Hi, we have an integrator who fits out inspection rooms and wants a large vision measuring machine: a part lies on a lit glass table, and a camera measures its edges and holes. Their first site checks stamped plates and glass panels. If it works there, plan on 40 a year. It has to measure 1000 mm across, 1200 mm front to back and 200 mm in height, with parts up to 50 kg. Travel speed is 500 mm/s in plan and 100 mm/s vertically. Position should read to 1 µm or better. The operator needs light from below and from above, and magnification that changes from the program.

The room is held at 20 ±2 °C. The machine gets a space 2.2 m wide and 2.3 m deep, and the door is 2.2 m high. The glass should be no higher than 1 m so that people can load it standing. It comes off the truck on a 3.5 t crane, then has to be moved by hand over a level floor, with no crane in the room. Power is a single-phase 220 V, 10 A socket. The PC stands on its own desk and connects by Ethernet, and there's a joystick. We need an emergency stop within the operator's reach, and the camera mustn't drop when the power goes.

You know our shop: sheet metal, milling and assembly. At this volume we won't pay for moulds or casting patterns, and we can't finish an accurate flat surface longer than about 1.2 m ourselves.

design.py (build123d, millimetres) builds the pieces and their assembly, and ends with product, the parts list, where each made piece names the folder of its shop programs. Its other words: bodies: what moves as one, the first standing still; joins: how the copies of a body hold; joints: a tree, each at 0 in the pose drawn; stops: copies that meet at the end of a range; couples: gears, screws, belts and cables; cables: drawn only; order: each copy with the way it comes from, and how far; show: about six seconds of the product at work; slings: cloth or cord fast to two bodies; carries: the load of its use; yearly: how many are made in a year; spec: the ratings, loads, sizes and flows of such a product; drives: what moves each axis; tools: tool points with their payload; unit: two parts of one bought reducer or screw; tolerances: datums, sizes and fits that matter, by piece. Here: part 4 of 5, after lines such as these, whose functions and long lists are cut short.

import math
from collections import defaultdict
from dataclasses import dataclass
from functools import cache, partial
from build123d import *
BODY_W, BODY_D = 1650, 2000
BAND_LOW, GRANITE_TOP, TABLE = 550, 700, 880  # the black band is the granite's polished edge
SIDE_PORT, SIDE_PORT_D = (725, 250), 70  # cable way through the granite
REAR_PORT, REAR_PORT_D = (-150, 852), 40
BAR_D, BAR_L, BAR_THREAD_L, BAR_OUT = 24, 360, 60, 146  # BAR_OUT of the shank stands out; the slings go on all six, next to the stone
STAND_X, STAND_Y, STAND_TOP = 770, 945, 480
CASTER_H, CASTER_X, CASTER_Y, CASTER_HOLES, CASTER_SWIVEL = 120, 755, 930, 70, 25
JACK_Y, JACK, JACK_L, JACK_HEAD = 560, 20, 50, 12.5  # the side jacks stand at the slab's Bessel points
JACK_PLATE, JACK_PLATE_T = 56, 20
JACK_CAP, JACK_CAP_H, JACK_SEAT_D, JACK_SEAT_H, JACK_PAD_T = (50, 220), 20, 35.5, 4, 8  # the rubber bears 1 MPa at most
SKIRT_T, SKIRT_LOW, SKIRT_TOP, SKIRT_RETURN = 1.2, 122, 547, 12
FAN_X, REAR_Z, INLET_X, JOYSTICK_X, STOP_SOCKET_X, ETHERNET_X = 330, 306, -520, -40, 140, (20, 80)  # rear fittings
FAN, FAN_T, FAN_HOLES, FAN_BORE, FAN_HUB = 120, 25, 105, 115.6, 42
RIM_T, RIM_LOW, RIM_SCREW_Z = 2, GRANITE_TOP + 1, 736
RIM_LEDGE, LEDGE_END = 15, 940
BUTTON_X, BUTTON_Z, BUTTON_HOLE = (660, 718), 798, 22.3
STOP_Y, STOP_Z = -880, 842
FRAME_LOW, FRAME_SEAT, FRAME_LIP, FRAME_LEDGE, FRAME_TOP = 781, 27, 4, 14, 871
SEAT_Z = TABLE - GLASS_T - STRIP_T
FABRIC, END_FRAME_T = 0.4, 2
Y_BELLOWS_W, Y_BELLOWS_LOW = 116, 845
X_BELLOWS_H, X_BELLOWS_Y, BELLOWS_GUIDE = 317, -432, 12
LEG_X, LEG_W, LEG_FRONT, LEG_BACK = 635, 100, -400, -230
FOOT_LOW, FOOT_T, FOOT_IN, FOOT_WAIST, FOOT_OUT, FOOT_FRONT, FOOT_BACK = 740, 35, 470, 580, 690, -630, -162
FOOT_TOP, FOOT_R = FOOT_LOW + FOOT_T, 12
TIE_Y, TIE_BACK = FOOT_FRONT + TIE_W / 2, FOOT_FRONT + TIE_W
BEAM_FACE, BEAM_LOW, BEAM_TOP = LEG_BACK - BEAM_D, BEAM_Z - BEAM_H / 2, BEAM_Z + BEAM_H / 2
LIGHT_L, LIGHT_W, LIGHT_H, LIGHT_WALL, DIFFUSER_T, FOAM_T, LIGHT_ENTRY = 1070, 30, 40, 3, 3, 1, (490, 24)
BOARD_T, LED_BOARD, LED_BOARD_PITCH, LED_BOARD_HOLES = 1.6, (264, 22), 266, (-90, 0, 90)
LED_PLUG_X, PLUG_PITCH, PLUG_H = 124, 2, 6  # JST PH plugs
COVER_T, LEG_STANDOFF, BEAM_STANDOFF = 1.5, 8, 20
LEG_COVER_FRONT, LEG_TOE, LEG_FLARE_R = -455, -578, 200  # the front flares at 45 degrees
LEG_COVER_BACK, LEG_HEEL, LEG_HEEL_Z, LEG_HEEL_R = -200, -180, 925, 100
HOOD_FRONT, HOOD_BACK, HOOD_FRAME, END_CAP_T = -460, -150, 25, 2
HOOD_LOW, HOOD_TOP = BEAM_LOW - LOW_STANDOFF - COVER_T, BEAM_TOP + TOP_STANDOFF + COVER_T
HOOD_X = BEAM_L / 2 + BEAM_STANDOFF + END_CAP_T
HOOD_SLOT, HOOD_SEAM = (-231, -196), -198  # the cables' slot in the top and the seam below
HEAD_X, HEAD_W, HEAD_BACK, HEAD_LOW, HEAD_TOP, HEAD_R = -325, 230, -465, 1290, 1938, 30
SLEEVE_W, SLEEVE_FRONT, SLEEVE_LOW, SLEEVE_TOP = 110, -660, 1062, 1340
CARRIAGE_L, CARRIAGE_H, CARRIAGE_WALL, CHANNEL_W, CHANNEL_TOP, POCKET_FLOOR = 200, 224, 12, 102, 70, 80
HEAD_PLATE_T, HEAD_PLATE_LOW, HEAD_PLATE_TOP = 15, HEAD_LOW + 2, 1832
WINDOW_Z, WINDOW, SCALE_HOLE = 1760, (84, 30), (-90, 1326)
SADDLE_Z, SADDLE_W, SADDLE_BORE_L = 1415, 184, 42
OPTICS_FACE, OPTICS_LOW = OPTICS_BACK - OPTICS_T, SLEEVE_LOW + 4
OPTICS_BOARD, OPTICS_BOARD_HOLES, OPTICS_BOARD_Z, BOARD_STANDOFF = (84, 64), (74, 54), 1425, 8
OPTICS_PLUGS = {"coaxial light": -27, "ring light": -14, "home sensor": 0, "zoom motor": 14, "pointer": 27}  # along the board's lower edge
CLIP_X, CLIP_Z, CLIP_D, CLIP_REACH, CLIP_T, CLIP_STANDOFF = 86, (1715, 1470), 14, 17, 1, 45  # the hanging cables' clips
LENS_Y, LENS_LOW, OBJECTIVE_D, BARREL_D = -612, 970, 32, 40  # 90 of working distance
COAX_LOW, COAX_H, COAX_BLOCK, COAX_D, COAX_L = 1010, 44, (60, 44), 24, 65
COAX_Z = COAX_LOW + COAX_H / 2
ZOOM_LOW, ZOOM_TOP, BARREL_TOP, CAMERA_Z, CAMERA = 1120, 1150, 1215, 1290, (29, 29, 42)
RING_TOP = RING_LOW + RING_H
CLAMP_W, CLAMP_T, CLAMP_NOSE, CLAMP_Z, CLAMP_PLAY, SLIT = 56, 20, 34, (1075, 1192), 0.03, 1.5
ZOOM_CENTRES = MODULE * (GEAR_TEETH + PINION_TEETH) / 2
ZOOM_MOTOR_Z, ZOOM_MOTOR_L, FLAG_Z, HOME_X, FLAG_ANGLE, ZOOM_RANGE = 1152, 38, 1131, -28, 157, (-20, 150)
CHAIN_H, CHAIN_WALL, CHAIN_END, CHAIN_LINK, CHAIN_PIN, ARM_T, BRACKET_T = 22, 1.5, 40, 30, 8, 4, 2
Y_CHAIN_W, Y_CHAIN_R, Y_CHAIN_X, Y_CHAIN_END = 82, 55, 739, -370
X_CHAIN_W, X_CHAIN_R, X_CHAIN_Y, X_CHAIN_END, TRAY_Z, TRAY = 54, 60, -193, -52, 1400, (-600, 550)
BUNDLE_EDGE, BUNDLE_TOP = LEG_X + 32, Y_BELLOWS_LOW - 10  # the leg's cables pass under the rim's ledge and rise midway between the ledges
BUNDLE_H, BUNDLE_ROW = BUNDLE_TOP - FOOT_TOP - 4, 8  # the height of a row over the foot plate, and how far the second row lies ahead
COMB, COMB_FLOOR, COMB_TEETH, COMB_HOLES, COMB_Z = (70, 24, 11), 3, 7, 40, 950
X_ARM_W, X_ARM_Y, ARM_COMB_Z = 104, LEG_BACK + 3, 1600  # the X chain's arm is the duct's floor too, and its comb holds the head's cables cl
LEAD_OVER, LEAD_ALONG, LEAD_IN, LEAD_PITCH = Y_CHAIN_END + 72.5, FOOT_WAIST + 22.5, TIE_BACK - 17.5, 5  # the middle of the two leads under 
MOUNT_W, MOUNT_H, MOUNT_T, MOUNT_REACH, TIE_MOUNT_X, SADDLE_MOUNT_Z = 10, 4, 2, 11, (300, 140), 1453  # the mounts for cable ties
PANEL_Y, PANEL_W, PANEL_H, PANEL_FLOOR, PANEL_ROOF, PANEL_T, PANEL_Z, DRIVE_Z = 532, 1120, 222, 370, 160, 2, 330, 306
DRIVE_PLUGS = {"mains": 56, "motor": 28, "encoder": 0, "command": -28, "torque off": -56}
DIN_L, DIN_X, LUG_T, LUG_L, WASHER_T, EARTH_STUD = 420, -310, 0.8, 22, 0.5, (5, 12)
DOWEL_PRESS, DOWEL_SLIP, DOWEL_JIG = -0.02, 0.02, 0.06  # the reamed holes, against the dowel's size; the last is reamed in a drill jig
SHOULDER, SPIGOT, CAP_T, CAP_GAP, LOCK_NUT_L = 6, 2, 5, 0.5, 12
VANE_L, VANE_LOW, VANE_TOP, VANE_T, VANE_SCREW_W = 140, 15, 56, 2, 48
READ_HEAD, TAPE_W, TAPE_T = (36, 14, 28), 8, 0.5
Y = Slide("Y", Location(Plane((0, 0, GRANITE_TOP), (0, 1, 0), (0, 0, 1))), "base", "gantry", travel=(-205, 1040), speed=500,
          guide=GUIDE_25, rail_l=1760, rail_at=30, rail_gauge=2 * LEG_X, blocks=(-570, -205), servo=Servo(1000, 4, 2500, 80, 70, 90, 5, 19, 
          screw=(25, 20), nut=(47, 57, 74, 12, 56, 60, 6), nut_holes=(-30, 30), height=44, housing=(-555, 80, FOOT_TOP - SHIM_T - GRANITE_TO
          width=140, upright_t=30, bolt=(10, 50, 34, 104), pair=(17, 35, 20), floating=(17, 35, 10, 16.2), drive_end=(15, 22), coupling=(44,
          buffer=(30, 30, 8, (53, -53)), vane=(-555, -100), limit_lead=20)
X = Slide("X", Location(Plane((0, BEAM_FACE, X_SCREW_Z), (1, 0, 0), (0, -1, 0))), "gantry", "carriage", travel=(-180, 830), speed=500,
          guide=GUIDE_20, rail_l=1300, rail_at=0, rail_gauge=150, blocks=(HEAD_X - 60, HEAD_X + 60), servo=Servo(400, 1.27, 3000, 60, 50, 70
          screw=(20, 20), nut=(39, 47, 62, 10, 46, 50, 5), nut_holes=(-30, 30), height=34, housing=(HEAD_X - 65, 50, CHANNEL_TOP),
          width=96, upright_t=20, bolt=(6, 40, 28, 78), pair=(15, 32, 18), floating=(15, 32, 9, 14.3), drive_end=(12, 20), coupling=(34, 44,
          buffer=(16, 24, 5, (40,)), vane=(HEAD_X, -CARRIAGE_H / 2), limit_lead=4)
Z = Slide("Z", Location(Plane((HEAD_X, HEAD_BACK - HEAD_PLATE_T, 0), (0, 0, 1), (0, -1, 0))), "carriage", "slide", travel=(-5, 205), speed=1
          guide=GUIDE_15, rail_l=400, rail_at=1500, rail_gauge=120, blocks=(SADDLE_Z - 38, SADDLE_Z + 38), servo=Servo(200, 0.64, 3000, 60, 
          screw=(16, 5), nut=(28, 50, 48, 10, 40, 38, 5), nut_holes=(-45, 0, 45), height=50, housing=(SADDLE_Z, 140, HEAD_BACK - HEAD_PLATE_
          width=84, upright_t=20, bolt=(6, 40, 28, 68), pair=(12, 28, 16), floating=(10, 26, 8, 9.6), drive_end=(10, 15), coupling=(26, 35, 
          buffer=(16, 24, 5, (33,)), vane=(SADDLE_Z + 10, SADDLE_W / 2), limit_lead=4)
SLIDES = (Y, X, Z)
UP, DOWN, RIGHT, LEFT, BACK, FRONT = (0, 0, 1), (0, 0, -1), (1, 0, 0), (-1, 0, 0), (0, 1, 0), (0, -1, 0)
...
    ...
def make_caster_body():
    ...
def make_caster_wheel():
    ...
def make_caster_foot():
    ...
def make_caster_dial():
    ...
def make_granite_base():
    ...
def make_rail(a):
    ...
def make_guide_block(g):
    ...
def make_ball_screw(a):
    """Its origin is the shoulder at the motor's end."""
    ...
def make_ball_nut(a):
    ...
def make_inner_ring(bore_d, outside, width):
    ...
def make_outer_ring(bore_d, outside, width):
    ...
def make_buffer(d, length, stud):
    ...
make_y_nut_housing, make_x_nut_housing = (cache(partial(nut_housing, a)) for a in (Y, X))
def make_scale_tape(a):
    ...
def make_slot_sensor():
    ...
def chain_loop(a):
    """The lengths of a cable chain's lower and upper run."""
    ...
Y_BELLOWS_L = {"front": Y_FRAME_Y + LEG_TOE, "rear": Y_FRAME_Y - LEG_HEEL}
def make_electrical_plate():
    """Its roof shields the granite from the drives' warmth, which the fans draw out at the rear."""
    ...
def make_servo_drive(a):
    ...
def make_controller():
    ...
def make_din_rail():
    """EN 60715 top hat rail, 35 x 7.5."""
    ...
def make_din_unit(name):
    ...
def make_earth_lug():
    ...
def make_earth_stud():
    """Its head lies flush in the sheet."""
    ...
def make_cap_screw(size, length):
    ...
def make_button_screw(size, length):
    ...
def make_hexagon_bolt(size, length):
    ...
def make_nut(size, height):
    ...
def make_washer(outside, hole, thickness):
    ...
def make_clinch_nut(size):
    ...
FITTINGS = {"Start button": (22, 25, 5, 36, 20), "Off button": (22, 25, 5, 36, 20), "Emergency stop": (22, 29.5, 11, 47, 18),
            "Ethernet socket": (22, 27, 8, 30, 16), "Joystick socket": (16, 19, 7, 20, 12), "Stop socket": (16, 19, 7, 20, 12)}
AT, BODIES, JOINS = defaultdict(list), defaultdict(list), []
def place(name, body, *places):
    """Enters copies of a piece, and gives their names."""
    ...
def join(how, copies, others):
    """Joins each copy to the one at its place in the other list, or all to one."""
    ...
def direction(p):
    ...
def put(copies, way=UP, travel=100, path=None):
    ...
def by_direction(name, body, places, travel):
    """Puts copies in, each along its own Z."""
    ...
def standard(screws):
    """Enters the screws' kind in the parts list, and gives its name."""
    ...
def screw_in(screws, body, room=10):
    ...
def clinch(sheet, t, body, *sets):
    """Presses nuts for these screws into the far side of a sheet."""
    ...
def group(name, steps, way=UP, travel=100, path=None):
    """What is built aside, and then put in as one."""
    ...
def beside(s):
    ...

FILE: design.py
def stand():
    sides, crosses = place("Side rail", "base", *SIDE_RAILS), place("Cross rail", "base", *CROSS_RAILS)
    inner, posts = place("Inner rail", "base", INNER_RAIL), place("Stand post", "base", *POSTS)
    caster_plates = place("Caster plate", "base", *CASTERS)
    jack_plates = place("Jack plate", "base", *[Pos(x, y, STAND_TOP) for x, y in JACKS])
    for level in (slice(0, 2), slice(2, 4)):
        for cross in crosses[level]:
            join("weld", sides[level], [cross])
        for post, p in zip(posts, POSTS):
            join("weld", [post], [sides[level][p.position.X < 0] if p.position.X else crosses[level][1]])
    join("weld", sides[:2], inner)
    join("weld", caster_plates, [sides[p.position.X < 0] for p in CASTERS])
    join("weld", jack_plates, [sides[2 + (x < 0)] if x else crosses[3] for x, _ in JACKS])
    steps = put(caster_plates) + put(sides[:2]) + put(crosses[:2] + inner) + put(posts) + put(sides[2:]) + put(crosses[2:]) + put(jack_plates)
    for p in CASTERS:
        parts = place("Caster top", "base", p)
        for name in ("Caster body", "Caster wheel", "Caster foot", "Caster dial"):
            parts += place(name, "base", p * Rot(0, 0, CASTER_SWIVEL - 90))
        steps += put(parts, DOWN)
    for seat, caster in zip(CASTER_BOLTS.seats, [p for p in CASTERS for _ in range(4)]):  # each bolt goes in sideways over the caster's fork
        outward = seat.position - caster.position
        steps += put(place(standard(CASTER_BOLTS), "base", seat), path=[[0, 0, -CASTER_BOLTS.length - 1], [2 * outward.X, 2 * outward.Y, 0]])
    return group("stand", steps)


def jacks():
    nuts = place("Jack nut", "base", *[Pos(x, y, STAND_TOP + JACK_PLATE_T) for x, y in JACKS])
    bolts = place("Jack bolt", "base", *[p * Pos(0, 0, JACK_SEAT_H - JACK_CAP_H - JACK_HEAD) for p in JACK_CAPS])
    caps, pads = (place(name, "base", *JACK_CAPS) for name in ("Jack cap", "Jack pad"))
    join("rests", caps, bolts)
    join("glue", pads, caps)
    join("rests", ["Granite base-1"] * 3, [pad for pad, jack in zip(pads, JACKS) if jack not in GUARDS])
    return put(nuts) + put(bolts) + put(caps) + put(pads)


def earth_lugs(places, body="base"):
    """The coat is masked under each."""
    return by_direction("Earth lug", body, places, 20) + by_direction("Earth washer", body, [p * Pos(0, 0, LUG_T) for p in places], 20)


def earth_nuts(places, body="base"):
    return by_direction("Earth nut", body, [p * Pos(0, 0, LUG_T + WASHER_T) for p in places], 20)


def earth_studs(sheet, t, body, *places):
    """Presses studs through a sheet from its far side, and puts their lugs on."""
    studs_in = place("Earth stud", body, *[p * Pos(0, 0, -t) for p in places])
    join("press", studs_in, sheet)
    return put(studs_in, direction(places[0] * Rot(180, 0, 0)), 20) + earth_lugs(places, body) + earth_nuts(places, body)


def electrics():
    steps = clinch(place("Electrical plate", "base", ELECTRICAL_PLATE), PANEL_T, "base", *ELECTRICAL_SCREWS)
    steps += put([c for a in SLIDES for c in place(f"{a.name} drive", "base", DRIVE[a][0])], BACK, 400) + screw_in(DRIVE_SCREWS, "base", 200)
    steps += put(place("Controller", "base", CONTROLLER), BACK, 400) + screw_in(CONTROLLER_SCREWS, "base", 60)
    rail = place("DIN rail", "base", on_panel(DIN_X))
    steps += put(rail, BACK, 400) + screw_in(DIN_SCREWS, "base")
    for name, (x, *_) in DIN_UNITS.items():
        unit = place(name, "base", on_panel(x))
        join("snap", unit, rail)
        steps += put(unit, BACK, 400)
    steps += earth_lugs(PLATE_EARTHS) + screw_in(PLATE_EARTH_SCREWS, "base")
    steps = group("electrics", steps, path=[[0, 0, 8], [0, -100, 0], [0, 0, 500]]) + screw_in(PLATE_SCREWS, "base")
    return steps + earth_lugs([STAND_EARTH]) + screw_in(STAND_EARTH_SCREW, "base")


def guides(a):
    """Rails, blocks, scale and limits, on the mounting face."""
    n, out = a.name, a.way(0, 0, 1)
    steps = put(place(f"{n} rail", a.fixed, *rails(a)), out) + screw_in(rail_screws(a), a.fixed, 20)
    sliders = place(f"{n} block", a.moving, *blocks(a))
    for k in (1, 0):
        steps += put(sliders[k::2], a.way(-1, 0, 0), a.blocks[k] - a.rail_at + a.rail_l / 2 + 200)
    tape = place(f"{n} scale", a.fixed, a.at(a.vane[0] + sum(a.travel) / 2, a.vane[1] + a.vane_side * (VANE_T + READ_HEAD[1] / 2)))
    join("glue", tape, [{Y: "Granite base-1", X: "Granite beam-1", Z: "Head plate-1"}[a]])
    return steps + put(tape, out) + put(place("Slot sensor", a.fixed, *limits(a)), out) + screw_in(limit_screws(a), a.fixed, 25)


def read_head(a):
    side = a.way(0, a.vane_side, 0)
    plate = clinch(place("Read head plate", a.moving, vane(a)), VANE_T, a.moving, read_head_screws(a))
    return (group(f"{a.name} read head plate", plate, path=[a.way(20, 0, 0), a.way(0, 100 * a.vane_side, 0)]) + screw_in(vane_screws(a), a.moving)
            + put(place("Read head", a.moving, vane(a)), side) + screw_in(read_head_screws(a), a.moving))

def screw_drive(a):
    """The screw is built up aside with its nut's housing and its bearings. The coupling is clamped to the motor and goes in with it, as the bracket covers that hub's screw."""
    n, turning, high, low, out = a.name, f"{a.name} screw", a.way(1, 0, 0), a.way(-1, 0, 0), a.way(0, 0, 1)
    screw = place(f"{n} ball screw", turning, a.at(a.thread[1], 0, a.height))
    steps = put(screw + place(f"{n} ball nut", a.moving, nut_at(a)))
    way, end = (high, a.high_face) if a is Y else (low, a.low_face)
    steps += put(place("Saddle" if a is Z else f"{n} nut housing", a.moving, housing_at(a)), way, abs(end - a.housing[0]) + 200)
    steps += screw_in(nut_screws(a), a.moving) + by_direction("Large buffer" if a is Y else "Small buffer", a.moving, buffers(a), 30)
    axis, = on_each([bearing_block_at(a)], facing(RIGHT, (SHOULDER, 0, a.height)))
    inner, outer = place(f"{n} pair inner ring", turning, axis), place(f"{n} pair outer ring", a.fixed, axis)
    join("press", inner, screw)  # the journals are ground to k5, and drawn at their nominal size
    steps += put(place(f"{n} bearing block", a.fixed, bearing_block_at(a)), high) + put(inner + outer, high)
    steps += put(place(f"{n} lock nut", turning, axis * Pos(0, 0, a.pair[2])), high)
    steps += put(place(f"{n} bearing cap", a.fixed, axis * Pos(0, 0, a.block_t + CAP_GAP - SHOULDER)), high) + screw_in(cap_screws(a), a.fixed)
    axis, = on_each([a.frame], facing(LEFT, (a.thread[0], 0, a.height)))
    inner, outer = place(f"{n} bearing inner ring", turning, axis), place(f"{n} bearing outer ring", a.fixed, axis)
    clip, support = place(f"{n} circlip", turning, axis * Pos(0, 0, a.floating[2] + 0.05)), place(f"{n} end support", a.fixed, end_support_at(a))
    join("press", inner, screw)
    join("snap", clip, screw)
    steps += put(inner + outer, low) + put(clip, low) + put(support, low)
    coupling = place(f"{n} coupling", turning, a.at(a.coupling_at, 0, a.height))
    steps = group(turning, steps, out, 200) + screw_in(bearing_block_bolts(a), a.fixed, 50) + screw_in(support_bolts(a), a.fixed, 50)
    motor = a.at(a.motor_face, 0, a.height)
    shaft = place(f"{n} motor shaft", turning, motor)
    join("clamp", coupling * 2, screw + shaft)
    steps += put(place(f"{n} motor bracket", a.fixed, a.at(a.motor_face)), high, 300) + screw_in(motor_bracket_bolts(a), a.fixed, 50)
    return steps + group(f"{n} motor", put(place(f"{n} motor", a.fixed, motor) + shaft) + put(coupling, low), high, 400) + screw_in(motor_screws(a), a.fixed)


def base():
    steps = put(place("Granite base", "base", GRANITE), UP, 300) + by_direction("Lifting bolt", "base", [p * Pos(0, 0, BAR_OUT) for p in BARS], BAR_L - BAR_OUT + 20)
    return steps + guides(Y) + screw_drive(Y) + read_head(Y)


def cable_mounts(places, screws, body):
    return by_direction("Cable mount", body, places, 20) + screw_in(screws, body)


def legs():
    steps = []
    for s, shoe, leg in zip(SIDES, SHOES, LEGS):
        side = "Right" if s > 0 else "Left"
        parts = put(place("Granite leg", "gantry", leg)) + put(place("Leg shoe", "gantry", shoe), DOWN) + screw_in(LEG_SCREWS.near(beside(s)), "gantry", 120)
        parts += put(place(f"{side} foot plate", "gantry", FOOT_PLATE[s]), DOWN) + screw_in(SHOE_SCREWS.near(beside(s)), "gantry", 20)
        if s > 0:
            arm = clinch(place("Y chain arm", "gantry", Y_ARM), ARM_T, "gantry", Y_CHAIN_MOVING_SCREWS)
            parts += group("Y chain arm", arm, RIGHT) + screw_in(Y_ARM_SCREWS, "gantry")
            parts += put(place("Cable comb", "gantry", LEG_COMB), BACK) + screw_in(COMB_SCREWS, "gantry") + cable_mounts(FOOT_MOUNTS, FOOT_MOUNT_SCREWS, "gantry")
        steps += group(f"{side.lower()} leg", parts, UP, 200)
    dowels = place("Tie dowel", "gantry", *TIE_DOWELS)
    join("press", dowels, ["Right foot plate-1"])
    steps += screw_in(block_screws(Y), "gantry", 30) + put(dowels) + put(place("Nut shim", "gantry", NUT_SHIM))
    steps += group("tie", put(place("Tie", "gantry", TIE)) + cable_mounts(TIE_MOUNTS, TIE_MOUNT_SCREWS, "gantry"))
    return steps + screw_in(TIE_SCREWS, "gantry", 20) + screw_in(housing_screws(Y), "gantry", 20)


def backlight():
    channel, diffuser = place("Light channel", "gantry", LIGHT), place("Diffuser", "gantry", LIGHT * Pos(0, 0, LIGHT_H + FOAM_T))
    tapes = place("Foam tape", "gantry", *[LIGHT * Pos(0, s * (LIGHT_W - LIGHT_WALL) / 2, LIGHT_H) for s in SIDES])
    join("glue", tapes, channel)
    join("glue", tapes, diffuser)
    steps = by_direction("Light standoff", "gantry", LIGHT_STANDOFFS.seats, 20) + put(channel) + put(place("Backlight board", "gantry", *LED_BOARDS)) + screw_in(LED_SCREWS, "gantry", 40)
    return steps + put(place("Grommet", "gantry", LIGHT * LIGHT_GROMMET), BACK) + put(tapes) + put(diffuser)


def beam():
    steps = put(place("Granite beam", "gantry", BEAM)) + guides(X) + screw_drive(X)
    for name, standoffs in (("Beam standoff", BEAM_STANDOFFS), ("Low standoff", LOW_STANDOFFS), ("Top standoff", TOP_STANDOFFS)):
        steps += by_direction(name, "gantry", standoffs.seats, 20)
    tray = place("Chain tray", "gantry", CHAIN_TRAY)
    parts = clinch(tray, BRACKET_T, "gantry", X_CHAIN_FIXED_SCREWS) + earth_studs(tray, BRACKET_T, "gantry", *TRAY_EARTH.values())
    steps += group("chain tray", parts, BACK) + screw_in(TRAY_SCREWS, "gantry", 80)
    return group("beam", steps, UP, 300) + put(place("Beam washer", "gantry", *BEAM_WASHERS)) + screw_in(BEAM_BOLTS, "gantry", 40)


def carriage():
    dowels = place("Head dowel", "carriage", *HEAD_DOWELS)
    join("press", dowels, ["Carriage-1"])
    steps = put(place("Carriage", "carriage", CARRIAGE)) + put(dowels, FRONT) + read_head(X)
    for p, s in zip(X_MOVING_FRAMES, SIDES):
        steps += put(place("X moving frame", "carriage", p), (s, 0, 0))
    steps = group("carriage", steps + screw_in(X_MOVING_FRAME_SCREWS, "carriage"), FRONT, 200)
    return steps + screw_in(block_screws(X), "carriage", 80) + screw_in(housing_screws(X), "carriage", 40)


def x_chain_arm():
    parts = clinch(place("X chain arm", "carriage", X_ARM), ARM_T, "carriage", X_CHAIN_MOVING_SCREWS)
    parts += put(place("Cable comb", "carriage", ARM_COMB), BACK) + screw_in(ARM_COMB_SCREWS, "carriage")
    return group("X chain arm", parts, BACK, 400) + screw_in(X_ARM_SCREWS, "carriage")


def chain(a, fixed, moving, fixed_screws, moving_screws):
    ends = place(f"{a.name} chain end", a.fixed, fixed) + place(f"{a.name} chain end", a.moving, moving)
    links, side = place(f"{a.name} chain", a.fixed, fixed), RIGHT if a is Y else BACK
    join("snap", links * 2, ends)
    steps = put(ends, side, 150) + screw_in(fixed_screws, a.fixed, 30) + screw_in(moving_screws, a.moving, 30)
    return steps + put(links, path=[a.way(-30, 0, 0), [150 * v for v in side]])


def head():
    steps = put(place("Head plate", "carriage", HEAD_PLATE), FRONT) + screw_in(HEAD_PLATE_SCREWS, "carriage")
    steps += earth_lugs([HEAD_EARTH], "carriage") + screw_in(HEAD_EARTH_SCREW, "carriage")
    return steps + guides(Z) + screw_drive(Z) + screw_in(block_screws(Z), "slide", 50) + read_head(Z)


def optics():
    lens, ring = place("Zoom lens", "slide", LENS), place("Zoom ring", "zoom ring", on_lens(ZOOM_LOW))
    clamps, ring_clamp = place("Lens clamp", "slide", *LENS_CLAMPS), place("Ring clamp", "slide", RING_CLAMP_AT)
    join("clamp", clamps + ring_clamp, lens)
    steps = put(lens + ring) + put(clamps[:1], UP, 260) + put(place("Zoom gear", "zoom ring", ZOOM_GEAR), UP, 200) + put(clamps[1:], UP, 150)
    steps += screw_in(GEAR_SCREW, "zoom ring") + screw_in(FLAG_SCREW, "zoom ring") + screw_in(CLAMP_SCREWS, "slide", 25) + put(place("Camera", "slide", on_lens(CAMERA_Z)))
    steps += put(place("Coaxial light", "slide", on_lens(COAX_Z, -COAX_BLOCK[0] / 2)), LEFT) + screw_in(COAX_SCREW, "slide")
    lamp = put(ring_clamp) + put(place("Ring light", "slide", RING_CLAMP_AT), DOWN) + screw_in(RING_SCREWS, "slide")
    lamp += put(place("Pointer link", "slide", POINTER_LINK), BACK) + put(place("Pointer holder", "slide", POINTER), FRONT) + screw_in(LINK_SCREWS, "slide")
    lamp += put(place("Laser pointer", "slide", POINTER), direction(POINTER)) + screw_in(POINTER_SCREW, "slide")
    steps += group("ring light", lamp, DOWN) + screw_in(RING_CLAMP_SCREW, "slide", 35)
    plate = put(place("Optics plate", "slide", OPTICS_PLATE)) + put(place("Slot sensor", "slide", HOME_SENSOR), FRONT) + screw_in(HOME_SCREWS, "slide", 25)
    plate += put(place("Zoom bracket", "slide", ZOOM_BRACKET), FRONT) + screw_in(ZOOM_BRACKET_SCREWS, "slide", 70)
    plate += put(place("Zoom motor", "slide", ZOOM_BRACKET) + place("Zoom motor shaft", "zoom pinion", ZOOM_BRACKET)) + screw_in(ZOOM_MOTOR_SCREWS, "slide")
    plate += put(place("Zoom pinion", "zoom pinion", ZOOM_PINION), DOWN) + screw_in(PINION_SCREW, "zoom pinion")
    steps += group("optics plate", plate, path=[[2, 0, 0], [0, 120, 0]]) + screw_in(CLAMP_MOUNT_SCREWS, "slide")
    steps = group("optics", steps, FRONT, 300) + screw_in(OPTICS_SCREWS, "slide") + by_direction("Board standoff", "slide", BOARD_STANDOFFS.seats, 20)
    return steps + put(place("Optics board", "slide", OPTICS_BOARD_AT), FRONT) + screw_in(BOARD_SCREWS, "slide")


def table():
    nuts = place("Post nut", "base", *[p * Pos(0, 0, GRANITE_TOP - FRAME_LOW) for p in FRAME_POSTS])
    steps = put(nuts) + put(place("Glass post", "base", *FRAME_POSTS))
    bearers, bars = place("Glass bearer", "base", *BEARERS), place("Glass cross bar", "base", *CROSS_BARS)
    seat = Pos(0, FRAME_SEAT / 2, SEAT_Z - FRAME_LOW)
    strips = place("Side strip", "base", *[p * seat for p in BEARERS]) + place("End strip", "base", *[p * seat for p in CROSS_BARS])
    join("glue", strips, bearers + bars)
    join("rests", ["Table glass-1"] * len(strips), strips)
    for s, bearer in zip(SIDES, bearers):  # each is lowered beside its leg, and pushed out under it
        steps += put([bearer], path=[[-6 * s, 0, 0], [0, 0, 600]])
    return steps + put(bars) + screw_in(FRAME_SCREWS, "base", 40) + put(strips)


def y_bellows():
    """For greasing, the front or rear rim comes off and the fixed frames are unscrewed; the X bellows are let go from the end caps."""
    moving, fixed = place("Y moving frame", "gantry", *Y_MOVING_FRAMES), place("Y fixed frame", "base", *Y_FIXED_FRAMES)
    fronts = place("Front bellows", "base", *[Location((s * LEG_X, LEG_TOE - Y_BELLOWS_L["front"], Y_BELLOWS_LOW), (0, 0, 90)) for s in SIDES])
    rears = place("Rear bellows", "base", *[Location((s * LEG_X, LEG_HEEL, Y_BELLOWS_LOW), (0, 0, 90)) for s in SIDES])
    for frames in (moving, fixed):
        join("glue", fronts + rears, frames[::2] + frames[1::2])
    return put(moving + fixed, UP, 200) + screw_in(Y_MOVING_FRAME_SCREWS, "gantry") + screw_in(Y_FIXED_FRAME_SCREWS, "base") + put(fronts + rears)


def hood():
    steps = []
    for s, cap, frame in zip(SIDES, END_CAPS, X_FIXED_FRAMES):
        side, screws = "right" if s > 0 else "left", X_FIXED_FRAME_SCREWS.near(beside(s))
        sheet = place("End cap", "gantry", cap)
        parts = clinch(sheet, END_CAP_T, "gantry", HOOD_SCREWS.near(beside(s))) + earth_studs(sheet, END_CAP_T, "gantry", CAP_EARTH[s])
        parts += group(f"{side} bellows frame", clinch(place("X fixed frame", "gantry", frame), END_FRAME_T, "gantry", screws), (-s, 0, 0)) + screw_in(screws, "gantry")
        steps += group(f"{side} end cap", parts, (s, 0, 0))
    starts = {1: HEAD_X + CARRIAGE_L / 2 + END_FRAME_T, -1: END_CAP_T + END_FRAME_T - HOOD_X}
    bellows = [c for s, name in zip(SIDES, ("Right bellows", "Left bellows")) for c in place(name, "gantry", *facing(FRONT, (starts[s], X_BELLOWS_Y, HOOD.position.Z)))]
    for name in ("X moving frame", "X fixed frame"):
        join("glue", bellows, [f"{name}-1", f"{name}-2"])
    steps += screw_in(END_CAP_SCREWS, "gantry") + put(bellows, path=[[0, 1, 0], [0, 0, 400]])
    bottom, top, tracks = place("Beam bottom", "gantry", HOOD), place("Beam top", "gantry", HOOD), place("Bellows guide", "gantry", *BELLOWS_GUIDES)
    join("weld", tracks, bottom + top)  # spot welds
    steps += group("beam top", put(top) + put(tracks[1:], DOWN)) + group("beam bottom", put(bottom) + put(tracks[:1]), path=[[0, 0, -40], [0, -400, 0]])
    return steps + screw_in(MID_SCREWS, "gantry")


def cable_clips():
    steps = put(place("Cable clip", "carriage", CLIPS[0]), FRONT, 150) + screw_in(FIXED_CLIP_SCREW, "carriage") + by_direction("Clip standoff", "slide", CLIP_STUD.seats, 20)
    return steps + put(place("Cable clip", "slide", CLIPS[1]), FRONT) + screw_in(MOVING_CLIP_SCREW, "slide") + cable_mounts(SADDLE_MOUNTS, SADDLE_MOUNT_SCREW, "slide")


def head_covers():
    shell, front, floor = (place(name, "carriage", HEAD) for name in ("Head shell", "Head front", "Head floor"))
    duct, end = place("Duct", "carriage", DUCT), place("Duct end", "carriage", DUCT)
    join("weld", front + floor + end, shell + shell + duct)
    steps = put(place("Sleeve", "slide", SLEEVE), FRONT, 150) + screw_in(SLEEVE_SCREWS, "slide")
    steps += group("head cover", put(shell) + put(front, FRONT) + put(floor, DOWN), FRONT, 320) + screw_in(HEAD_COVER_SCREWS, "carriage")
    steps += group("duct", put(duct) + put(end, BACK), UP, 400) + screw_in(DUCT_SCREWS, "carriage")
    return steps + put(place("Head back", "carriage", HEAD), BACK) + screw_in(HEAD_BACK_SCREWS, "carriage")


def fitting(name, p, thickness, *more):
    """A button or socket goes in from outside; its nut is run on behind the sheet."""
    parts = [c for part in (name, *more) for c in place(part, "base", p)]
    return put(parts, direction(p)) + put(place(f"{name} nut", "base", p * Pos(0, 0, -thickness)), direction(p * Rot(180, 0, 0)), 60)


def rim():
    steps = put(place("Rim bracket", "base", *RIM_BRACKETS), UP, 200) + screw_in(BRACKET_SCREWS, "base")
    parts = {}
    for name, p in (("Right rim", RIM_SIDE[1]), ("Left rim", RIM_SIDE[-1]), ("Front rim", RIM_FRONT), ("Rear rim", RIM_REAR)):
        sheet = place(name, "base", p)
        parts[name] = put(sheet) + earth_studs(sheet, RIM_T, "base", RIM_EARTH[name])
    parts["Front rim"] += fitting("Start button", BUTTONS[0], RIM_T, "Start cap") + fitting("Off button", BUTTONS[1], RIM_T, "Off cap")
    for s, name in zip(SIDES, ("Right rim", "Left rim")):
        parts[name] += fitting("Emergency stop", STOP_BUTTONS[s], RIM_T, "Emergency stop head")
    lift = [0, 0, TABLE - GRANITE_TOP + 5]
    ways = [[[(RIM_LEDGE + 1) * s, 0, 0], lift, [200 * s, 0, 0]] for s in SIDES]  # the sides are lowered over the brackets, then pushed in under the bellows
    for name, way in zip(parts, ways + [[lift, [0, -200, 0]], [lift, [0, 200, 0]]]):
        steps += group(name.lower(), parts[name], path=way)
    return steps + screw_in(RIM_SCREWS, "base")


def leg_covers():
    steps = by_direction("Leg standoff", "gantry", LEG_STANDOFFS.seats, 20)
    for s, p in zip(SIDES, LEG_COVERS):
        outer, inner = (place("Leg plate", "gantry", LEG_PLATE[s, side]) for side in SIDES)
        strips = place("Leg front", "gantry", p) + place("Leg back", "gantry", p)
        join("weld", strips, outer)
        side, parts = "right" if s > 0 else "left", put(outer) + earth_studs(outer, COVER_T, "gantry", LEG_EARTH[s, 1]) + put(strips, (-s, 0, 0))
        steps += group(f"{side} leg cover", parts, path=[[0, 0, 0.4], [150 * s, 0, 0]])
        steps += group(f"{side} inner plate", put(inner) + earth_studs(inner, COVER_T, "gantry", LEG_EARTH[s, -1]), (-s, 0, 0), 50)
    return steps + screw_in(LEG_COVER_SCREWS, "gantry")


def skirt():
    rear = put(place("Rear panel", "base", REAR_PANEL))
    for p in FANS:
        rear += put(place("Fan", "base", p) + place("Fan rotor", "base", p), FRONT)
    rear += screw_in(FAN_SCREWS, "base") + by_direction("Fan nut", "base", on_each(FANS, grid(FAN_HOLES, FAN_HOLES, FAN_T)), 20)
    rear += put(place("Mains inlet", "base", INLET), BACK) + screw_in(INLET_SCREWS, "base")
    rear += by_direction("Inlet nut", "base", [p * Pos(0, 0, -INLET_SCREWS.grip) * Rot(180, 0, 0) for p in INLET_SCREWS.seats], 20)
    rear += screw_in(PANEL_EARTH_SCREW, "base") + earth_lugs([PANEL_EARTH]) + earth_nuts([PANEL_EARTH])
    for name, p in (("Joystick socket", JOYSTICK), ("Stop socket", STOP_SOCKET), *[("Ethernet socket", p) for p in ETHERNET]):
        rear += fitting(name, p, SKIRT_T)
    steps = group("rear panel", rear, BACK) + put(place("Front panel", "base", FRONT_PANEL), FRONT)
    for s, p in zip(SIDES, SIDE_PANELS):
        steps += put(place("Side panel", "base", p), (s, 0, 0))
    steps += screw_in(PANEL_SCREWS, "base")
    for p in CORNERS:
        steps += put(place("Corner cover", "base", p), [math.copysign(1, v) for v in (p.position.X, p.position.Y)] + [0], 300)
    return steps + screw_in(CORNER_SCREWS, "base")


def glass():
    pane, scale = place("Table glass", "base", Pos(0, 0, TABLE)), place("Line scale", "base", Pos(0, LENS_Y, TABLE))
    join("rests", scale, pane)
    return put(pane, path=[[0, 0, 25], [0, -2000, 0]]) + put(scale, path=[[0, 0, 10], [0, -500, 0]])

ORDER = (stand() + jacks() + electrics() + base() + legs() + backlight() + table()
         + chain(Y, Y_CHAIN_FIXED, Y_CHAIN_MOVING, Y_CHAIN_FIXED_SCREWS, Y_CHAIN_MOVING_SCREWS) + y_bellows() + beam() + carriage() + hood() + leg_covers() + head()
         + x_chain_arm() + chain(X, X_CHAIN_FIXED, X_CHAIN_MOVING, X_CHAIN_FIXED_SCREWS, X_CHAIN_MOVING_SCREWS)
         + put(place("Beam back", "gantry", HOOD), BACK) + screw_in(HOOD_SCREWS, "gantry") + optics() + cable_clips() + head_covers() + rim() + skirt() + glass())

# ---------------------------------------------------------------- cables

CABLES = []
POLES, EARTH = ("black plastic", "red plastic"), "#a8b820 plastic"


def cable(d, *legs, finish="black rubber"):
    """Each leg is a body and its corners. A corner is rounded by three diameters, or by its fourth number."""
    corners = [(body, Vector(p[:3]), p[3] if len(p) > 3 else 3 * d + 0.5) for body, *points in legs for p in points]
    points = [p for _, p, _ in corners]
    ways = [(b - a).normalized() for a, b in zip(points, points[1:])]
    through = [(corners[0][0], points[0], ways[0])]
    for (body, p, radius), before, after in zip(corners[1:], ways, ways[1:]):
        back = radius * math.tan(math.radians(before.get_angle(after)) / 2)
        through += [(body, p - before * back, before), (body, p + after * back, after)]
    through.append((corners[-1][0], points[-1], ways[-1]))
    apart = [b for a, b in zip(through, through[1:]) if (b[1] - a[1]).length > 0.01]
    CABLES.append({"d": d, "finish": finish, "through": [[body, [round(v, 2) for v in p], [round(v, 4) for v in way]] for body, p, way in through[:1] + apart]})


def lanes(sizes):
    """How far each cable lies from the edge of a flat bundle."""
    edges = [sum(list(sizes.values())[:k]) + 0.5 * k for k in range(len(sizes))]
    return {name: edge + d / 2 for (name, d), edge in zip(sizes.items(), edges)}


def drive_plug(a, use):
    at, _, depth = DRIVE[a]
    return tuple((at * Pos(0, DRIVE_PLUGS[use], depth + 14)).position)


def controller_plug(column, row):
    return tuple((CONTROLLER * Pos(90 - 36 * column, 40 * row - 40, CONTROLLER_SIZE[2] + 12)).position)


def terminal(name, side, x=0):
    """A terminal in the upper (1) or lower (-1) row of a unit on the DIN rail."""
    at, _, height, depth = DIN_UNITS[name]
    return at + x, PANEL_Y + depth - 18, PANEL_Z + side * (height / 2 - 8)


def motor_plug(a, use):
    return tuple(a.at(a.motor_face + (40 if use == "motor" else a.servo.length - 13), a.servo.flange / 2 + 12, a.height).position)


def read_head_plug(a):
    return (vane(a) * Pos(0, VANE_T + READ_HEAD[1] / 2, READ_HEAD[2] + TAPE_T + 1)).position


def barrel(lug, out=0):
    """Where the wires leave an earth lug, or a point so far straight out from there."""
    return tuple((lug * Pos(LUG_L + out, 0, 2.75)).position)


def earth_wire(body, start, *corners, end):
    cable(3, (body, barrel(start), *corners, barrel(end)), finish=EARTH)


def out_to(end, y):
    """From a terminal straight out to that y, behind the electrical plate."""
    return [end, (end[0], y, end[2])]


def jumper(d, start, end, y, **more):
    cable(d, ("base", *out_to(start, y), *out_to(end, y)[::-1]), **more)


HEAD_BUNDLE = {"Z motor": 7, "Z encoder": 6, "head": 8, "camera": 6, "Z scale": 4, "Z limits": 4, "X scale": 4}
X_BUNDLE = HEAD_BUNDLE | {"earth": 3}
Y_BUNDLE = {"X motor": 7, "X encoder": 6, **HEAD_BUNDLE, "X limits": 4, "earth": 3, "backlight": 4, "Y scale": 4}
PANEL_BUNDLE = {"start": 4, "off": 4, "stop": 4}
Y_LANE, X_LANE = lanes(Y_BUNDLE), lanes(X_BUNDLE)
LEG_GAP_Y, SLOT_Y, HEAD_FACE = LEG_BACK + 15, HOOD_SLOT[1] - 12, HEAD_BACK - HEAD_PLATE_T
REAR_SOCKET_Y = STAND_Y + SKIRT_T
SOURCE = {**{f"{a.name} {use}": drive_plug(a, use) for a in SLIDES for use in ("motor", "encoder")},
          **{f"{a.name} {use}": controller_plug(3 + k, row) for k, a in enumerate(SLIDES) for row, use in enumerate(("scale", "limits"))},
          "head": controller_plug(2, 0), "backlight": controller_plug(2, 1), "camera": (ETHERNET_X[1], REAR_SOCKET_Y - FITTINGS["Ethernet socket"][3], REAR_Z),
          "start": terminal("Terminal row", -1, 17), "off": terminal("Terminal row", -1, 8.5), "stop": (STOP_SOCKET_X, REAR_SOCKET_Y - FITTINGS["Stop socket"][3], REAR_Z + 3.5),
          "earth": barrel(PLATE_EARTHS[4])}


def up_the_side_port(name):
    """From its source along the stand, and up round the granite's lower step. Three rows of cables pass the port."""
    k = [*Y_BUNDLE, *PANEL_BUNDLE].index(name)
    row, rank = divmod(k, 6)
    x, y, level = SIDE_PORT[0] + 12 - 12 * row, SIDE_PORT[1] - 24 + 9.5 * rank, 250 + 12 * rank + 4 * row
    behind = 745 + 9 * k
    return [*out_to(SOURCE[name], behind), (x - 58, behind, level), (x - 58, y, level), (x - 58, y, 503 + 12 * row), (x, y, 503 + 12 * row)]


def through_y_chain(name):
    """Gives the cable's lane, and its legs as far as the chain's moving end."""
    x, low = Y_CHAIN_X + Y_CHAIN_W / 2 - 4.5 - Y_LANE[name], GRANITE_TOP + CHAIN_H / 2
    start, high = Y_CHAIN_FIXED.position.Y, low + 2 * Y_CHAIN_R
    bend, below = start - chain_loop(Y)[0] - Y_CHAIN_R, up_the_side_port(name)
    port_x, port_y, _ = below[-1]
    return x, [("base", *below, (port_x, port_y, low + port_y - SIDE_PORT[1] + 26), (x, start + 70, low), (x, bend, low, Y_CHAIN_R)),
               ("gantry", (x, bend, high, Y_CHAIN_R), (x, Y_CHAIN_END + 55, high))]


def up_the_leg(name):
    """Under the rim's ledge in two rows, and up the gap behind the right leg in one, where it is tied to the comb."""
    (lane, legs_so_far), (row, drop) = through_y_chain(name), divmod(Y_LANE[name], BUNDLE_H)
    x, y, level = BUNDLE_EDGE - Y_LANE[name], LEG_GAP_Y - row * BUNDLE_ROW, BUNDLE_TOP - drop
    into_line = [(x, y, TABLE), (x, LEG_GAP_Y, COMB_Z - COMB[1])] if row else []
    return x, [*legs_so_far, ("gantry", (lane, LEG_GAP_Y - 40, level), (lane, y, level), (x, y, level), *into_line)]


def under_the_foot(name, side):
    """Down beside the right foot plate, over the rail between the blocks, and in under the glass bearer where no post stands. It is tied up to the plate's mounts."""
    (_, legs_so_far), aside = through_y_chain(name), side * LEAD_PITCH / 2
    x, y, z, inward = LEAD_ALONG + aside, LEAD_OVER - aside, FOOT_LOW - MOUNT_H - Y_BUNDLE[name] / 2, LEAD_IN - aside
    return inward, [*legs_so_far, ("gantry", (FOOT_OUT + 7, y, FOOT_TOP + 10), (FOOT_OUT + 7, y, z), (x, y, z), (x, inward, z), (FOOT_IN - 15, inward, z))]


def x_lane(name):
    return X_CHAIN_Y - 23 + X_LANE[name]


def through_x_chain(name, window_x):
    """Through the X chain, over the comb that it is tied to, up through the slot, and along the duct to the window in the head plate."""
    y, low, start = x_lane(name), TRAY_Z + CHAIN_H / 2, X_CHAIN_FIXED.position.X
    bend, high, x = start - chain_loop(X)[0] - X_CHAIN_R, low + 2 * X_CHAIN_R, HEAD_X + 5 + X_LANE[name]
    return [("gantry", (bend, y, low, X_CHAIN_R)),
            ("carriage", (bend, y, high, X_CHAIN_R), (x, y, high), (x, y, high + 32), (x, SLOT_Y, ARM_COMB_Z - COMB[1] / 2), (x, SLOT_Y, WINDOW_Z),
             (HEAD_X + window_x, HEAD_BACK + 30, WINDOW_Z))]


def into_the_head(name, window_x):
    (x, legs_so_far), y, low = up_the_leg(name), x_lane(name), TRAY_Z + CHAIN_H / 2
    return [*legs_so_far, ("gantry", (x, LEG_GAP_Y, HOOD_LOW + 15), (x, y, low - 40), (x, y, low)), *through_x_chain(name, window_x)]


def stand_wiring():
    inlet = (INLET_X, REAR_SOCKET_Y - 24, REAR_Z)
    jumper(7, inlet, terminal("Breaker", 1), 760, finish="grey plastic")
    first, second, third, frame, panel = (Vector(barrel(p)) for p in (*PLATE_EARTHS[:3], STAND_EARTH, PANEL_EARTH))
    pin = Vector(inlet) - (0, 0, 14)
    for way in ([first, first + (23, 0, 0), (first.X + 23, first.Y, pin.Z), (pin.X, first.Y, pin.Z), pin], [second, (frame.X + 33, second.Y, second.Z), frame + (33, 0, 0), frame],
                [third, (panel.X + 28, third.Y, third.Z), (panel.X + 28, third.Y, panel.Z), panel + (28, 0, 0), panel]):
        cable(3, ("base", *map(tuple, way)), finish=EARTH)
    jumper(6, terminal("Breaker", -1), terminal("Mains filter", -1), 640, finish="grey plastic")
    jumper(6, terminal("Mains filter", 1, 8.5), terminal("Contactor", 1, -8.5), 640, finish="grey plastic")
    jumper(6, terminal("Mains filter", 1, -8.5), terminal("Power supply", 1), 680, finish="grey plastic")
    for k, a in enumerate(SLIDES):
        jumper(6, terminal("Contactor", -1, 8.5 * k - 8.5), drive_plug(a, "mains"), 890 - 9 * k, finish="grey plastic")
        jumper(5, controller_plug(3 + k, 2), drive_plug(a, "command"), 735)
        jumper(4, terminal("Safety relay", -1, 4.25), drive_plug(a, "torque off"), 730, finish="yellow plastic")
    jumper(4, terminal("Power supply", -1), terminal("Terminal row", -1, -17), 670, finish="red plastic")
    jumper(4, terminal("Terminal row", 1, 17), controller_plug(0, 2), 620, finish="red plastic")
    jumper(4, terminal("Terminal row", 1, -17), terminal("Safety relay", 1, -4.25), 665, finish="red plastic")
    jumper(4, terminal("Safety relay", 1, 4.25), terminal("Contactor", 1, 17), 660, finish="red plastic")
    jumper(4, terminal("Safety relay", 1, 4.25), controller_plug(2, 2), 675, finish="yellow plastic")
    jumper(4, terminal("Contactor", -1, 17), terminal("Brake relay", -1), 650, finish="red plastic")
    jumper(4, terminal("Brake relay", 1), tuple(Vector(drive_plug(Z, "motor")) + (0, 0, 9)), 725, finish="red plastic")
    for s in SIDES:
        for k, finish in enumerate(POLES):
            jumper(1.5, terminal("Terminal row", 1, 8.5 - 17 * k + s), (s * FAN_X + 40, STAND_Y - FAN_T, REAR_Z + 55 + 2 * k), 905 + 2 * k, finish=finish)
    jumper(6, controller_plug(1, 2), (ETHERNET_X[0], REAR_SOCKET_Y - FITTINGS["Ethernet socket"][3], REAR_Z), 700, finish="blue plastic")
    jumper(5, controller_plug(0, 1), (JOYSTICK_X, REAR_SOCKET_Y - FITTINGS["Joystick socket"][3], REAR_Z), 690)
    jumper(4, terminal("Safety relay", -1, -4.25), (STOP_SOCKET_X, REAR_SOCKET_Y - FITTINGS["Stop socket"][3], REAR_Z - 3.5), 898, finish="yellow plastic")


def button_wiring():
    for k, (name, at, depth) in enumerate((("start", BUTTONS[0], 36), ("off", BUTTONS[1], 36), ("stop", STOP_BUTTONS[1], 47))):
        below, end, x, floor = up_the_side_port(name), (at * Pos(0, 0, -depth)).position, FOOT_OUT - 10 + 5 * k, GRANITE_TOP + 2.5
        port_x, port_y, _ = below[-1]
        last = [(x, STOP_Y, floor), (x, STOP_Y, STOP_Z)] if name == "stop" else [(x, 12 - BODY_D / 2, floor), (end.X, 12 - BODY_D / 2, BUTTON_Z)]
        cable(4, ("base", *below, (port_x, port_y, floor + 5 * k + 12), (x, port_y - 90, floor), *last, tuple(end)))
    # From the right stop to the left one, over the granite in front of the glass posts
    right, left = ((STOP_BUTTONS[s] * Pos(0, 0, -FITTINGS["Emergency stop"][3])).position + (0, -5, -5) for s in SIDES)
    x, floor = FOOT_OUT - 22, GRANITE_TOP + 2.5
    cable(4, ("base", tuple(right), (x, right.Y, right.Z), (x, right.Y, floor), (x, right.Y - 35, floor),
              (-x, left.Y - 35, floor), (-x, left.Y, floor), (-x, left.Y, left.Z), tuple(left)))


def up_the_rear_port(source, k):
    x, y = REAR_PORT[0] + (-9, 0, 9, 9)[k], REAR_PORT[1] + (-3, -11, -3, 6)[k]
    return x, y, [*out_to(source, 790 + 14 * k), (x, y, 380 - 12 * k)]


def y_axis_wiring():
    for k, (name, d) in enumerate((("Y motor", 8), ("Y encoder", 6))):
        (x, y, below), end = up_the_rear_port(SOURCE[name], k), motor_plug(Y, name[2:])
        cable(d, ("base", *below, (x, y, end[2]), *([] if k else [(x, end[1], end[2])]), end))
    (x, y, below), (front, rear), floor = up_the_rear_port(SOURCE["Y limits"], 2), (p.position for p in limits(Y)), GRANITE_TOP + 2
    lane, side = rear.X + 40, rear.X + 13
    cable(4, ("base", *below, (x, y, floor + 10), (x + 50, y + 30, floor), *[(x, y, floor) for x, y in ((lane, y + 30), (lane, rear.Y + 3), (side, rear.Y + 3))]))
    cable(4, ("base", *[(x, y, floor) for x, y in ((side, rear.Y - 3), (lane, rear.Y - 3), (lane, front.Y), (side, front.Y))]))
    (y, legs_so_far), end, z = under_the_foot("Y scale", 1), read_head_plug(Y), FOOT_TOP - MOUNT_H - Y_BUNDLE["Y scale"] / 2
    cable(4, *legs_so_far, ("gantry", (FOOT_IN - 60, y, z), (end.X, y, z), (end.X, end.Y, z), tuple(end)))
    (_, legs_so_far), x, z = under_the_foot("backlight", -1), LIGHT_ENTRY[0], LIGHT.position.Z + LIGHT_ENTRY[1]
    board, first = LED_BOARDS[0].position.Z + BOARD_T, LED_BOARDS[-1].position.X + LED_PLUG_X
    cable(4, *legs_so_far, ("gantry", (FOOT_IN - 30, TIE_BACK + 12, FOOT_TOP - 10), (FOOT_IN - 30, TIE_BACK + 12, z), (x, TIE_Y, z), (x, LENS_Y, z),
                            (first, LENS_Y, z), (first, LENS_Y, board + PLUG_H - 2)))
    for left, right in zip(LED_BOARDS, LED_BOARDS[1:]):
        a, b = left.position.X + LED_PLUG_X, right.position.X - LED_PLUG_X
        for s, finish in zip(SIDES, POLES):
            cable(1.5, ("gantry", *[(x, LENS_Y + s * PLUG_PITCH / 2, board + z) for x, z in ((b, PLUG_H - 2), (b, 20), (a, 20), (a, PLUG_H - 2))]), finish=finish)


def x_axis_wiring():
    for name, over in (("X motor", BEAM_TOP + 12), ("X encoder", BEAM_TOP + 22)):
        (x, legs_so_far), end = up_the_leg(name), motor_plug(X, name[2:])
        cable(Y_BUNDLE[name], *legs_so_far, ("gantry", (x, LEG_GAP_Y, over), (end[0], end[1], over), end))
    (x, legs_so_far), (left, right), under = up_the_leg("X limits"), (p.position + (0, -2, -13) for p in limits(X)), BEAM_LOW - 15
    cable(4, *legs_so_far, ("gantry", (x, LEG_GAP_Y, under), (right.X + 3, LEG_GAP_Y, under), (right.X + 3, right.Y, under), (right.X + 3, right.Y, right.Z)))
    cable(4, ("gantry", (right.X - 3, right.Y, right.Z), (right.X - 3, right.Y, under), (right.X - 40, BEAM_FACE + 20, BEAM_LOW - 2.5),
              (left.X + 40, BEAM_FACE + 20, BEAM_LOW - 2.5), (left.X, left.Y, under), tuple(left)))
    end, x, y = read_head_plug(X), HEAD_X - SCALE_HOLE[0], HEAD_FACE - 14
    cable(4, *into_the_head("X scale", 34), ("carriage", (HEAD_X + 34, y, WINDOW_Z), (x, y, WINDOW_Z), (x, y, SCALE_HOLE[1]), (x, end.Y - 30, SCALE_HOLE[1]),
                                             (end.X, end.Y - 30, end.Z), tuple(end)))


def z_axis_wiring():
    for name, window_x, out, x in (("Z motor", -12, 24, HEAD_X - 68), ("Z encoder", -20, 20, HEAD_X - 80)):
        end = motor_plug(Z, name[2:])
        cable(Y_BUNDLE[name], *into_the_head(name, window_x), ("carriage", (HEAD_X + window_x, HEAD_FACE - out, WINDOW_Z), (x, HEAD_FACE - out, WINDOW_Z), (x, end[1], end[2]), end))
    low, high = (p.position + (9, -2, 0) for p in limits(Z))
    cable(4, *into_the_head("Z limits", -34), ("carriage", (HEAD_X - 34, HEAD_FACE - 12, WINDOW_Z), (high.X, HEAD_FACE - 12, WINDOW_Z), (high.X, high.Y, high.Z + 40), tuple(high + (0, 0, 6.5))))
    cable(4, ("carriage", tuple(high - (0, 0, 6.5)), tuple(low + (0, 0, 6.5))))
    # Three loops hang between the two clips beside the saddle, and roll up as it rises. The scale's lead lies inside the other two, and crosses over to its mount.
    fixed, moving = ((p * Pos(CLIP_REACH, 0, CLIP_D / 2 + CLIP_T)).position for p in CLIPS)
    radius, loop, inside = (fixed.Y - moving.Y) / 2, SADDLE_Z - 45, 4.7
    end, mount = read_head_plug(Z), (SADDLE_MOUNTS[0] * Pos(MOUNT_REACH, 0, MOUNT_H + Y_BUNDLE["Z scale"] / 2)).position
    x, rear, front, under, over = fixed.X + 1.5, fixed.Y - inside, moving.Y + inside, WINDOW_Z - 10, moving.Z + 63
    cable(4, *into_the_head("Z scale", 4),
          ("carriage", (HEAD_X + 4, HEAD_FACE - 22, under), (x, HEAD_FACE - 22, under), (x, rear, fixed.Z + 12), (x, rear, loop + inside, radius - inside)),
          ("slide", (x, front, loop + inside, radius - inside), (x, front, over), (mount.X, mount.Y, over), (mount.X, mount.Y, mount.Z - 8), (end.X, mount.Y, end.Z), tuple(end)))
    board = OPTICS_BOARD_AT.position + (0, -BOARD_T - 3, OPTICS_BOARD[1] / 2 - 4)
    for name, window_x, out, side, rise, plug in (("head", 14, 26, -3, 8, board), ("camera", 24, 19, 4, 18, Vector(HEAD_X, LENS_Y - 4, CAMERA_Z + CAMERA[2] + 14))):
        x, over = fixed.X + side, moving.Z + 35 + rise
        cable(Y_BUNDLE[name], *into_the_head(name, window_x),
              ("carriage", (HEAD_X + window_x, HEAD_FACE - out, WINDOW_Z), (x, fixed.Y, WINDOW_Z + rise), (x, fixed.Y, loop, radius)),
              ("slide", (x, moving.Y, loop, radius), (x, moving.Y, over), (plug.X, plug.Y, over), tuple(plug)))


def optics_wiring():
    """From the plugs along the optics board's lower edge, down inside the sleeve."""
    def lead(d, plug, lane, *rest, **more):
        x, y, z = OPTICS_BOARD_AT.position + (plug, -BOARD_T - 3, 4 - OPTICS_BOARD[1] / 2)
        cable(d, ("slide", (x, y, z), (x, y, z - 20), *[(HEAD_X + x, LENS_Y + y, z) for x, y, z in ((*lane, SLEEVE_TOP - 10), *rest)]), **more)

    top = (POINTER * Pos(0, 0, 16)).position - (HEAD_X, LENS_Y, 0)
    above = (POINTER * Pos(0, 0, 32)).position - (HEAD_X, LENS_Y, 0)
    tail = -COAX_BLOCK[0] / 2 - COAX_L
    lead(4, OPTICS_PLUGS["coaxial light"], (-48, 0), (-48, 0, COAX_Z + 26), (tail - 14, 0, COAX_Z + 26), (tail - 14, 0, COAX_Z), (tail, 0, COAX_Z))
    lead(5, OPTICS_PLUGS["ring light"], (-42, 20), (-42, 20, RING_TOP))
    lead(4, OPTICS_PLUGS["home sensor"], (HOME_X, 38), (HOME_X - 6, 38, CLAMP_Z[1] + 40), (HOME_X - 6, 38, FLAG_Z + 40), (HOME_X, OPTICS_FACE - LENS_Y - 2, FLAG_Z + 25), (HOME_X, OPTICS_FACE - LENS_Y - 2, FLAG_Z + 13))
    lead(4, OPTICS_PLUGS["zoom motor"], (ZOOM_CENTRES + 4, 4), (ZOOM_CENTRES + 4, 4, ZOOM_MOTOR_Z + ZOOM_MOTOR_L))
    for s, finish in zip(SIDES, POLES):
        lead(1.5, OPTICS_PLUGS["pointer"] + s * PLUG_PITCH / 2, (49, s - 18), (49, s - 18, SLEEVE_LOW - 15), tuple(above + (0, s, 0)), tuple(top + (0, s, 0)), finish=finish)


def earth_wiring():
    """From lug to lug: one line round the rim, and one over the gantry to the head."""
    floor, lane_x, lane_y = GRANITE_TOP + 2, BODY_W / 2 - 65, BODY_D / 2 - 65
    right, rear, left, front = RIM_EARTH.values()
    foot = {lug: barrel(lug)[:2] + (floor,) for lug in RIM_EARTH.values()}
    x, y, below = up_the_rear_port(barrel(PLATE_EARTHS[3]), 3)
    cable(3, ("base", *below, (x, y, floor + 8), (x, lane_y - 10, floor), (lane_x, lane_y - 10, floor), foot[right], barrel(right)), finish=EARTH)
    earth_wire("base", right, foot[right], (lane_x, lane_y, floor), (foot[rear][0] + 40, lane_y, floor), foot[rear], end=rear)
    earth_wire("base", rear, foot[rear], (foot[rear][0] - 40, lane_y, floor), (-lane_x, lane_y, floor), foot[left], end=left)
    earth_wire("base", left, foot[left], (-lane_x, lane_y - 40, floor), (-lane_x, -lane_y, floor), (foot[front][0], -lane_y, floor), foot[front], end=front)
    (x, legs_so_far), first = up_the_leg("earth"), LEG_EARTH[1, -1]
    cable(3, *legs_so_far, ("gantry", (x, LEG_GAP_Y, barrel(first, 30)[2]), barrel(first, 30), barrel(first)), finish=EARTH)
    for s in SIDES:
        inner, outer, cap, tray = LEG_EARTH[s, -1], LEG_EARTH[s, 1], CAP_EARTH[s], TRAY_EARTH[s]
        x, (cap_x, _, _), (_, tray_y, tray_z) = s * (LEG_X + 45), barrel(cap), barrel(tray)
        earth_wire("gantry", inner, barrel(inner, 15), barrel(outer, 15), end=outer)
        earth_wire("gantry", outer, barrel(outer, 40), (x, EARTH_Y, HOOD_LOW - 60), (x, EARTH_Y, HOOD_LOW + 40), barrel(cap, 50), end=cap)
        earth_wire("gantry", cap, (cap_x, EARTH_Y, tray_z), (cap_x, tray_y, tray_z), end=tray)
    tray, y, low = TRAY_EARTH[1], x_lane("earth"), TRAY_Z + CHAIN_H / 2
    cable(3, ("gantry", barrel(tray), barrel(tray, 25), (TRAY[1] + 27, y, low + 15), (TRAY[1] - 40, y, low)), *through_x_chain("earth", HEAD_EARTH.position.X - HEAD_X),
          ("carriage", barrel(HEAD_EARTH, 25), barrel(HEAD_EARTH)), finish=EARTH)


for wiring in (stand_wiring, button_wiring, y_axis_wiring, x_axis_wiring, z_axis_wiring, optics_wiring, earth_wiring):
    wiring()

SLINGS = [[f"{name}-{k}", "base", "gantry"] for name in ("Front bellows", "Rear bellows") for k in (1, 2)] + [["Y chain-1", "base", "gantry"]]  # the chains roll on their links
SLINGS += [[name, "gantry", "carriage"] for name in ("Left bellows-1", "Right bellows-1", "X chain-1")]
BUFFERS = {Y: ("Large buffer-1", "Large buffer-3"), X: ("Small buffer-1", "Small buffer-2"), Z: ("Small buffer-3", "Small buffer-4")}
SCREW_EFFICIENCY, SERVO_PEAK, STEPPER_TORQUE = 0.9, 3, 0.018  # the stepper gives under half its holding torque at speed


def thrust(a):
    return 10 * math.floor(2 * math.pi * a.servo.torque * SCREW_EFFICIENCY / a.screw[1] * 100)


def point(p):
    return [round(v, 3) for v in p.position]


TOLERANCES = {name: {"features": [{"at": point(p * Pos(0, 0, z)), "position": band} for p in seen_from(at, dowels)]}
              for name, at, dowels, z, band in (("Carriage", CARRIAGE, HEAD_DOWELS, 5, 0.03), ("Head plate", HEAD_PLATE, HEAD_DOWELS, 15, 0.03),
                                                ("Right foot plate", FOOT_PLATE[1], TIE_DOWELS, 7, 0.03), ("Tie", TIE, TIE_DOWELS, 22, DOWEL_JIG))}
TOLERANCES |= {f"{a.name} bearing block": {"features": [{"at": [SHOULDER + a.pair[2] / 2, 0, a.height + a.pair[1] / 2], "size": "H7"}]} for a in SLIDES}
TOLERANCES |= {f"{a.name} end support": {"features": [{"at": [a.upright_t / 2, 0, a.height + a.floating[1] / 2], "size": "H7"}]} for a in SLIDES}


if __name__ == "__main__":
    assembly = Compound(children=[
        *[p * make_side_rail() for p in AT["Side rail"]],  # Side rail
        *[p * make_cross_rail() for p in AT["Cross rail"]],  # Cross rail
        *[p * make_inner_rail() for p in AT["Inner rail"]],  # Inner rail
        *[p * make_stand_post() for p in AT["Stand post"]],  # Stand post
        *[p * make_caster_plate() for p in AT["Caster plate"]],  # Caster plate
        *[p * make_jack_plate() for p in AT["Jack plate"]],  # Jack plate
        *[p * make_caster_top() for p in AT["Caster top"]],  # Caster top
        *[p * make_caster_body() for p in AT["Caster body"]],  # Caster body
        *[p * make_caster_wheel() for p in AT["Caster wheel"]],  # Caster wheel
        *[p * make_caster_foot() for p in AT["Caster foot"]],  # Caster foot
        *[p * make_caster_dial() for p in AT["Caster dial"]],  # Caster dial
        *[p * make_nut(JACK, 10) for p in AT["Jack nut"]],  # Jack nut
        *[p * make_hexagon_bolt(JACK, JACK_L) for p in AT["Jack bolt"]],  # Jack bolt
        *[p * make_jack_cap() for p in AT["Jack cap"]],  # Jack cap
        *[p * make_jack_pad() for p in AT["Jack pad"]],  # Jack pad
        *[p * make_electrical_plate() for p in AT["Electrical plate"]],  # Electrical plate
        *[p * make_clinch_nut(4) for p in AT["Clinch nut M4"]],  # Clinch nut M4
        *[p * make_clinch_nut(5) for p in AT["Clinch nut M5"]],  # Clinch nut M5
        *[p * make_servo_drive(Y) for p in AT["Y drive"]],  # Y drive
        *[p * make_servo_drive(X) for p in AT["X drive"]],  # X drive
        *[p * make_servo_drive(Z) for p in AT["Z drive"]],  # Z drive
        *[p * make_controller() for p in AT["Controller"]],  # Controller
        *[p * make_din_rail() for p in AT["DIN rail"]],  # DIN rail
        *[p * make_din_unit("Terminal row") for p in AT["Terminal row"]],  # Terminal row
        *[p * make_din_unit("Brake relay") for p in AT["Brake relay"]],  # Brake relay
        *[p * make_din_unit("Power supply") for p in AT["Power supply"]],  # Power supply
        *[p * make_din_unit("Safety relay") for p in AT["Safety relay"]],  # Safety relay
        *[p * make_din_unit("Contactor") for p in AT["Contactor"]],  # Contactor
        *[p * make_din_unit("Mains filter") for p in AT["Mains filter"]],  # Mains filter
        *[p * make_din_unit("Breaker") for p in AT["Breaker"]],  # Breaker
        *[p * make_earth_lug() for p in AT["Earth lug"]],  # Earth lug
        *[p * make_washer(10, 5.3, WASHER_T) for p in AT["Earth washer"]],  # Earth washer
        *[p * make_earth_stud() for p in AT["Earth stud"]],  # Earth stud
        *[p * make_button_screw(5, 10) for p in AT["Earth screw M5x10"]],  # Earth screw M5x10
        *[p * make_granite_base() for p in AT["Granite base"]],  # Granite base
        *[p * make_cap_screw(BAR_D, BAR_L) for p in AT["Lifting bolt"]],  # Lifting bolt
        *[p * make_rail(Y) for p in AT["Y rail"]],  # Y rail
        *[p * make_guide_block(Y.guide) for p in AT["Y block"]],  # Y block
        *[p * make_scale_tape(Y) for p in AT["Y scale"]],  # Y scale
        *[p * make_slot_sensor() for p in AT["Slot sensor"]],  # Slot sensor
        *[p * make_ball_screw(Y) for p in AT["Y ball screw"]],  # Y ball screw
        *[p * make_ball_nut(Y) for p in AT["Y ball nut"]],  # Y ball nut
        *[p * make_y_nut_housing() for p in AT["Y nut housing"]],  # Y nut housing
        *[p * make_buffer(*Y.buffer[:3]) for p in AT["Large buffer"]],  # Large buffer
        *[p * make_inner_ring(*Y.pair) for p in AT["Y pair inner ring"]],  # Y pair inner ring
        *[p * make_outer_ring(*Y.pair) for p in AT["Y pair outer ring"]],  # Y pair outer ring
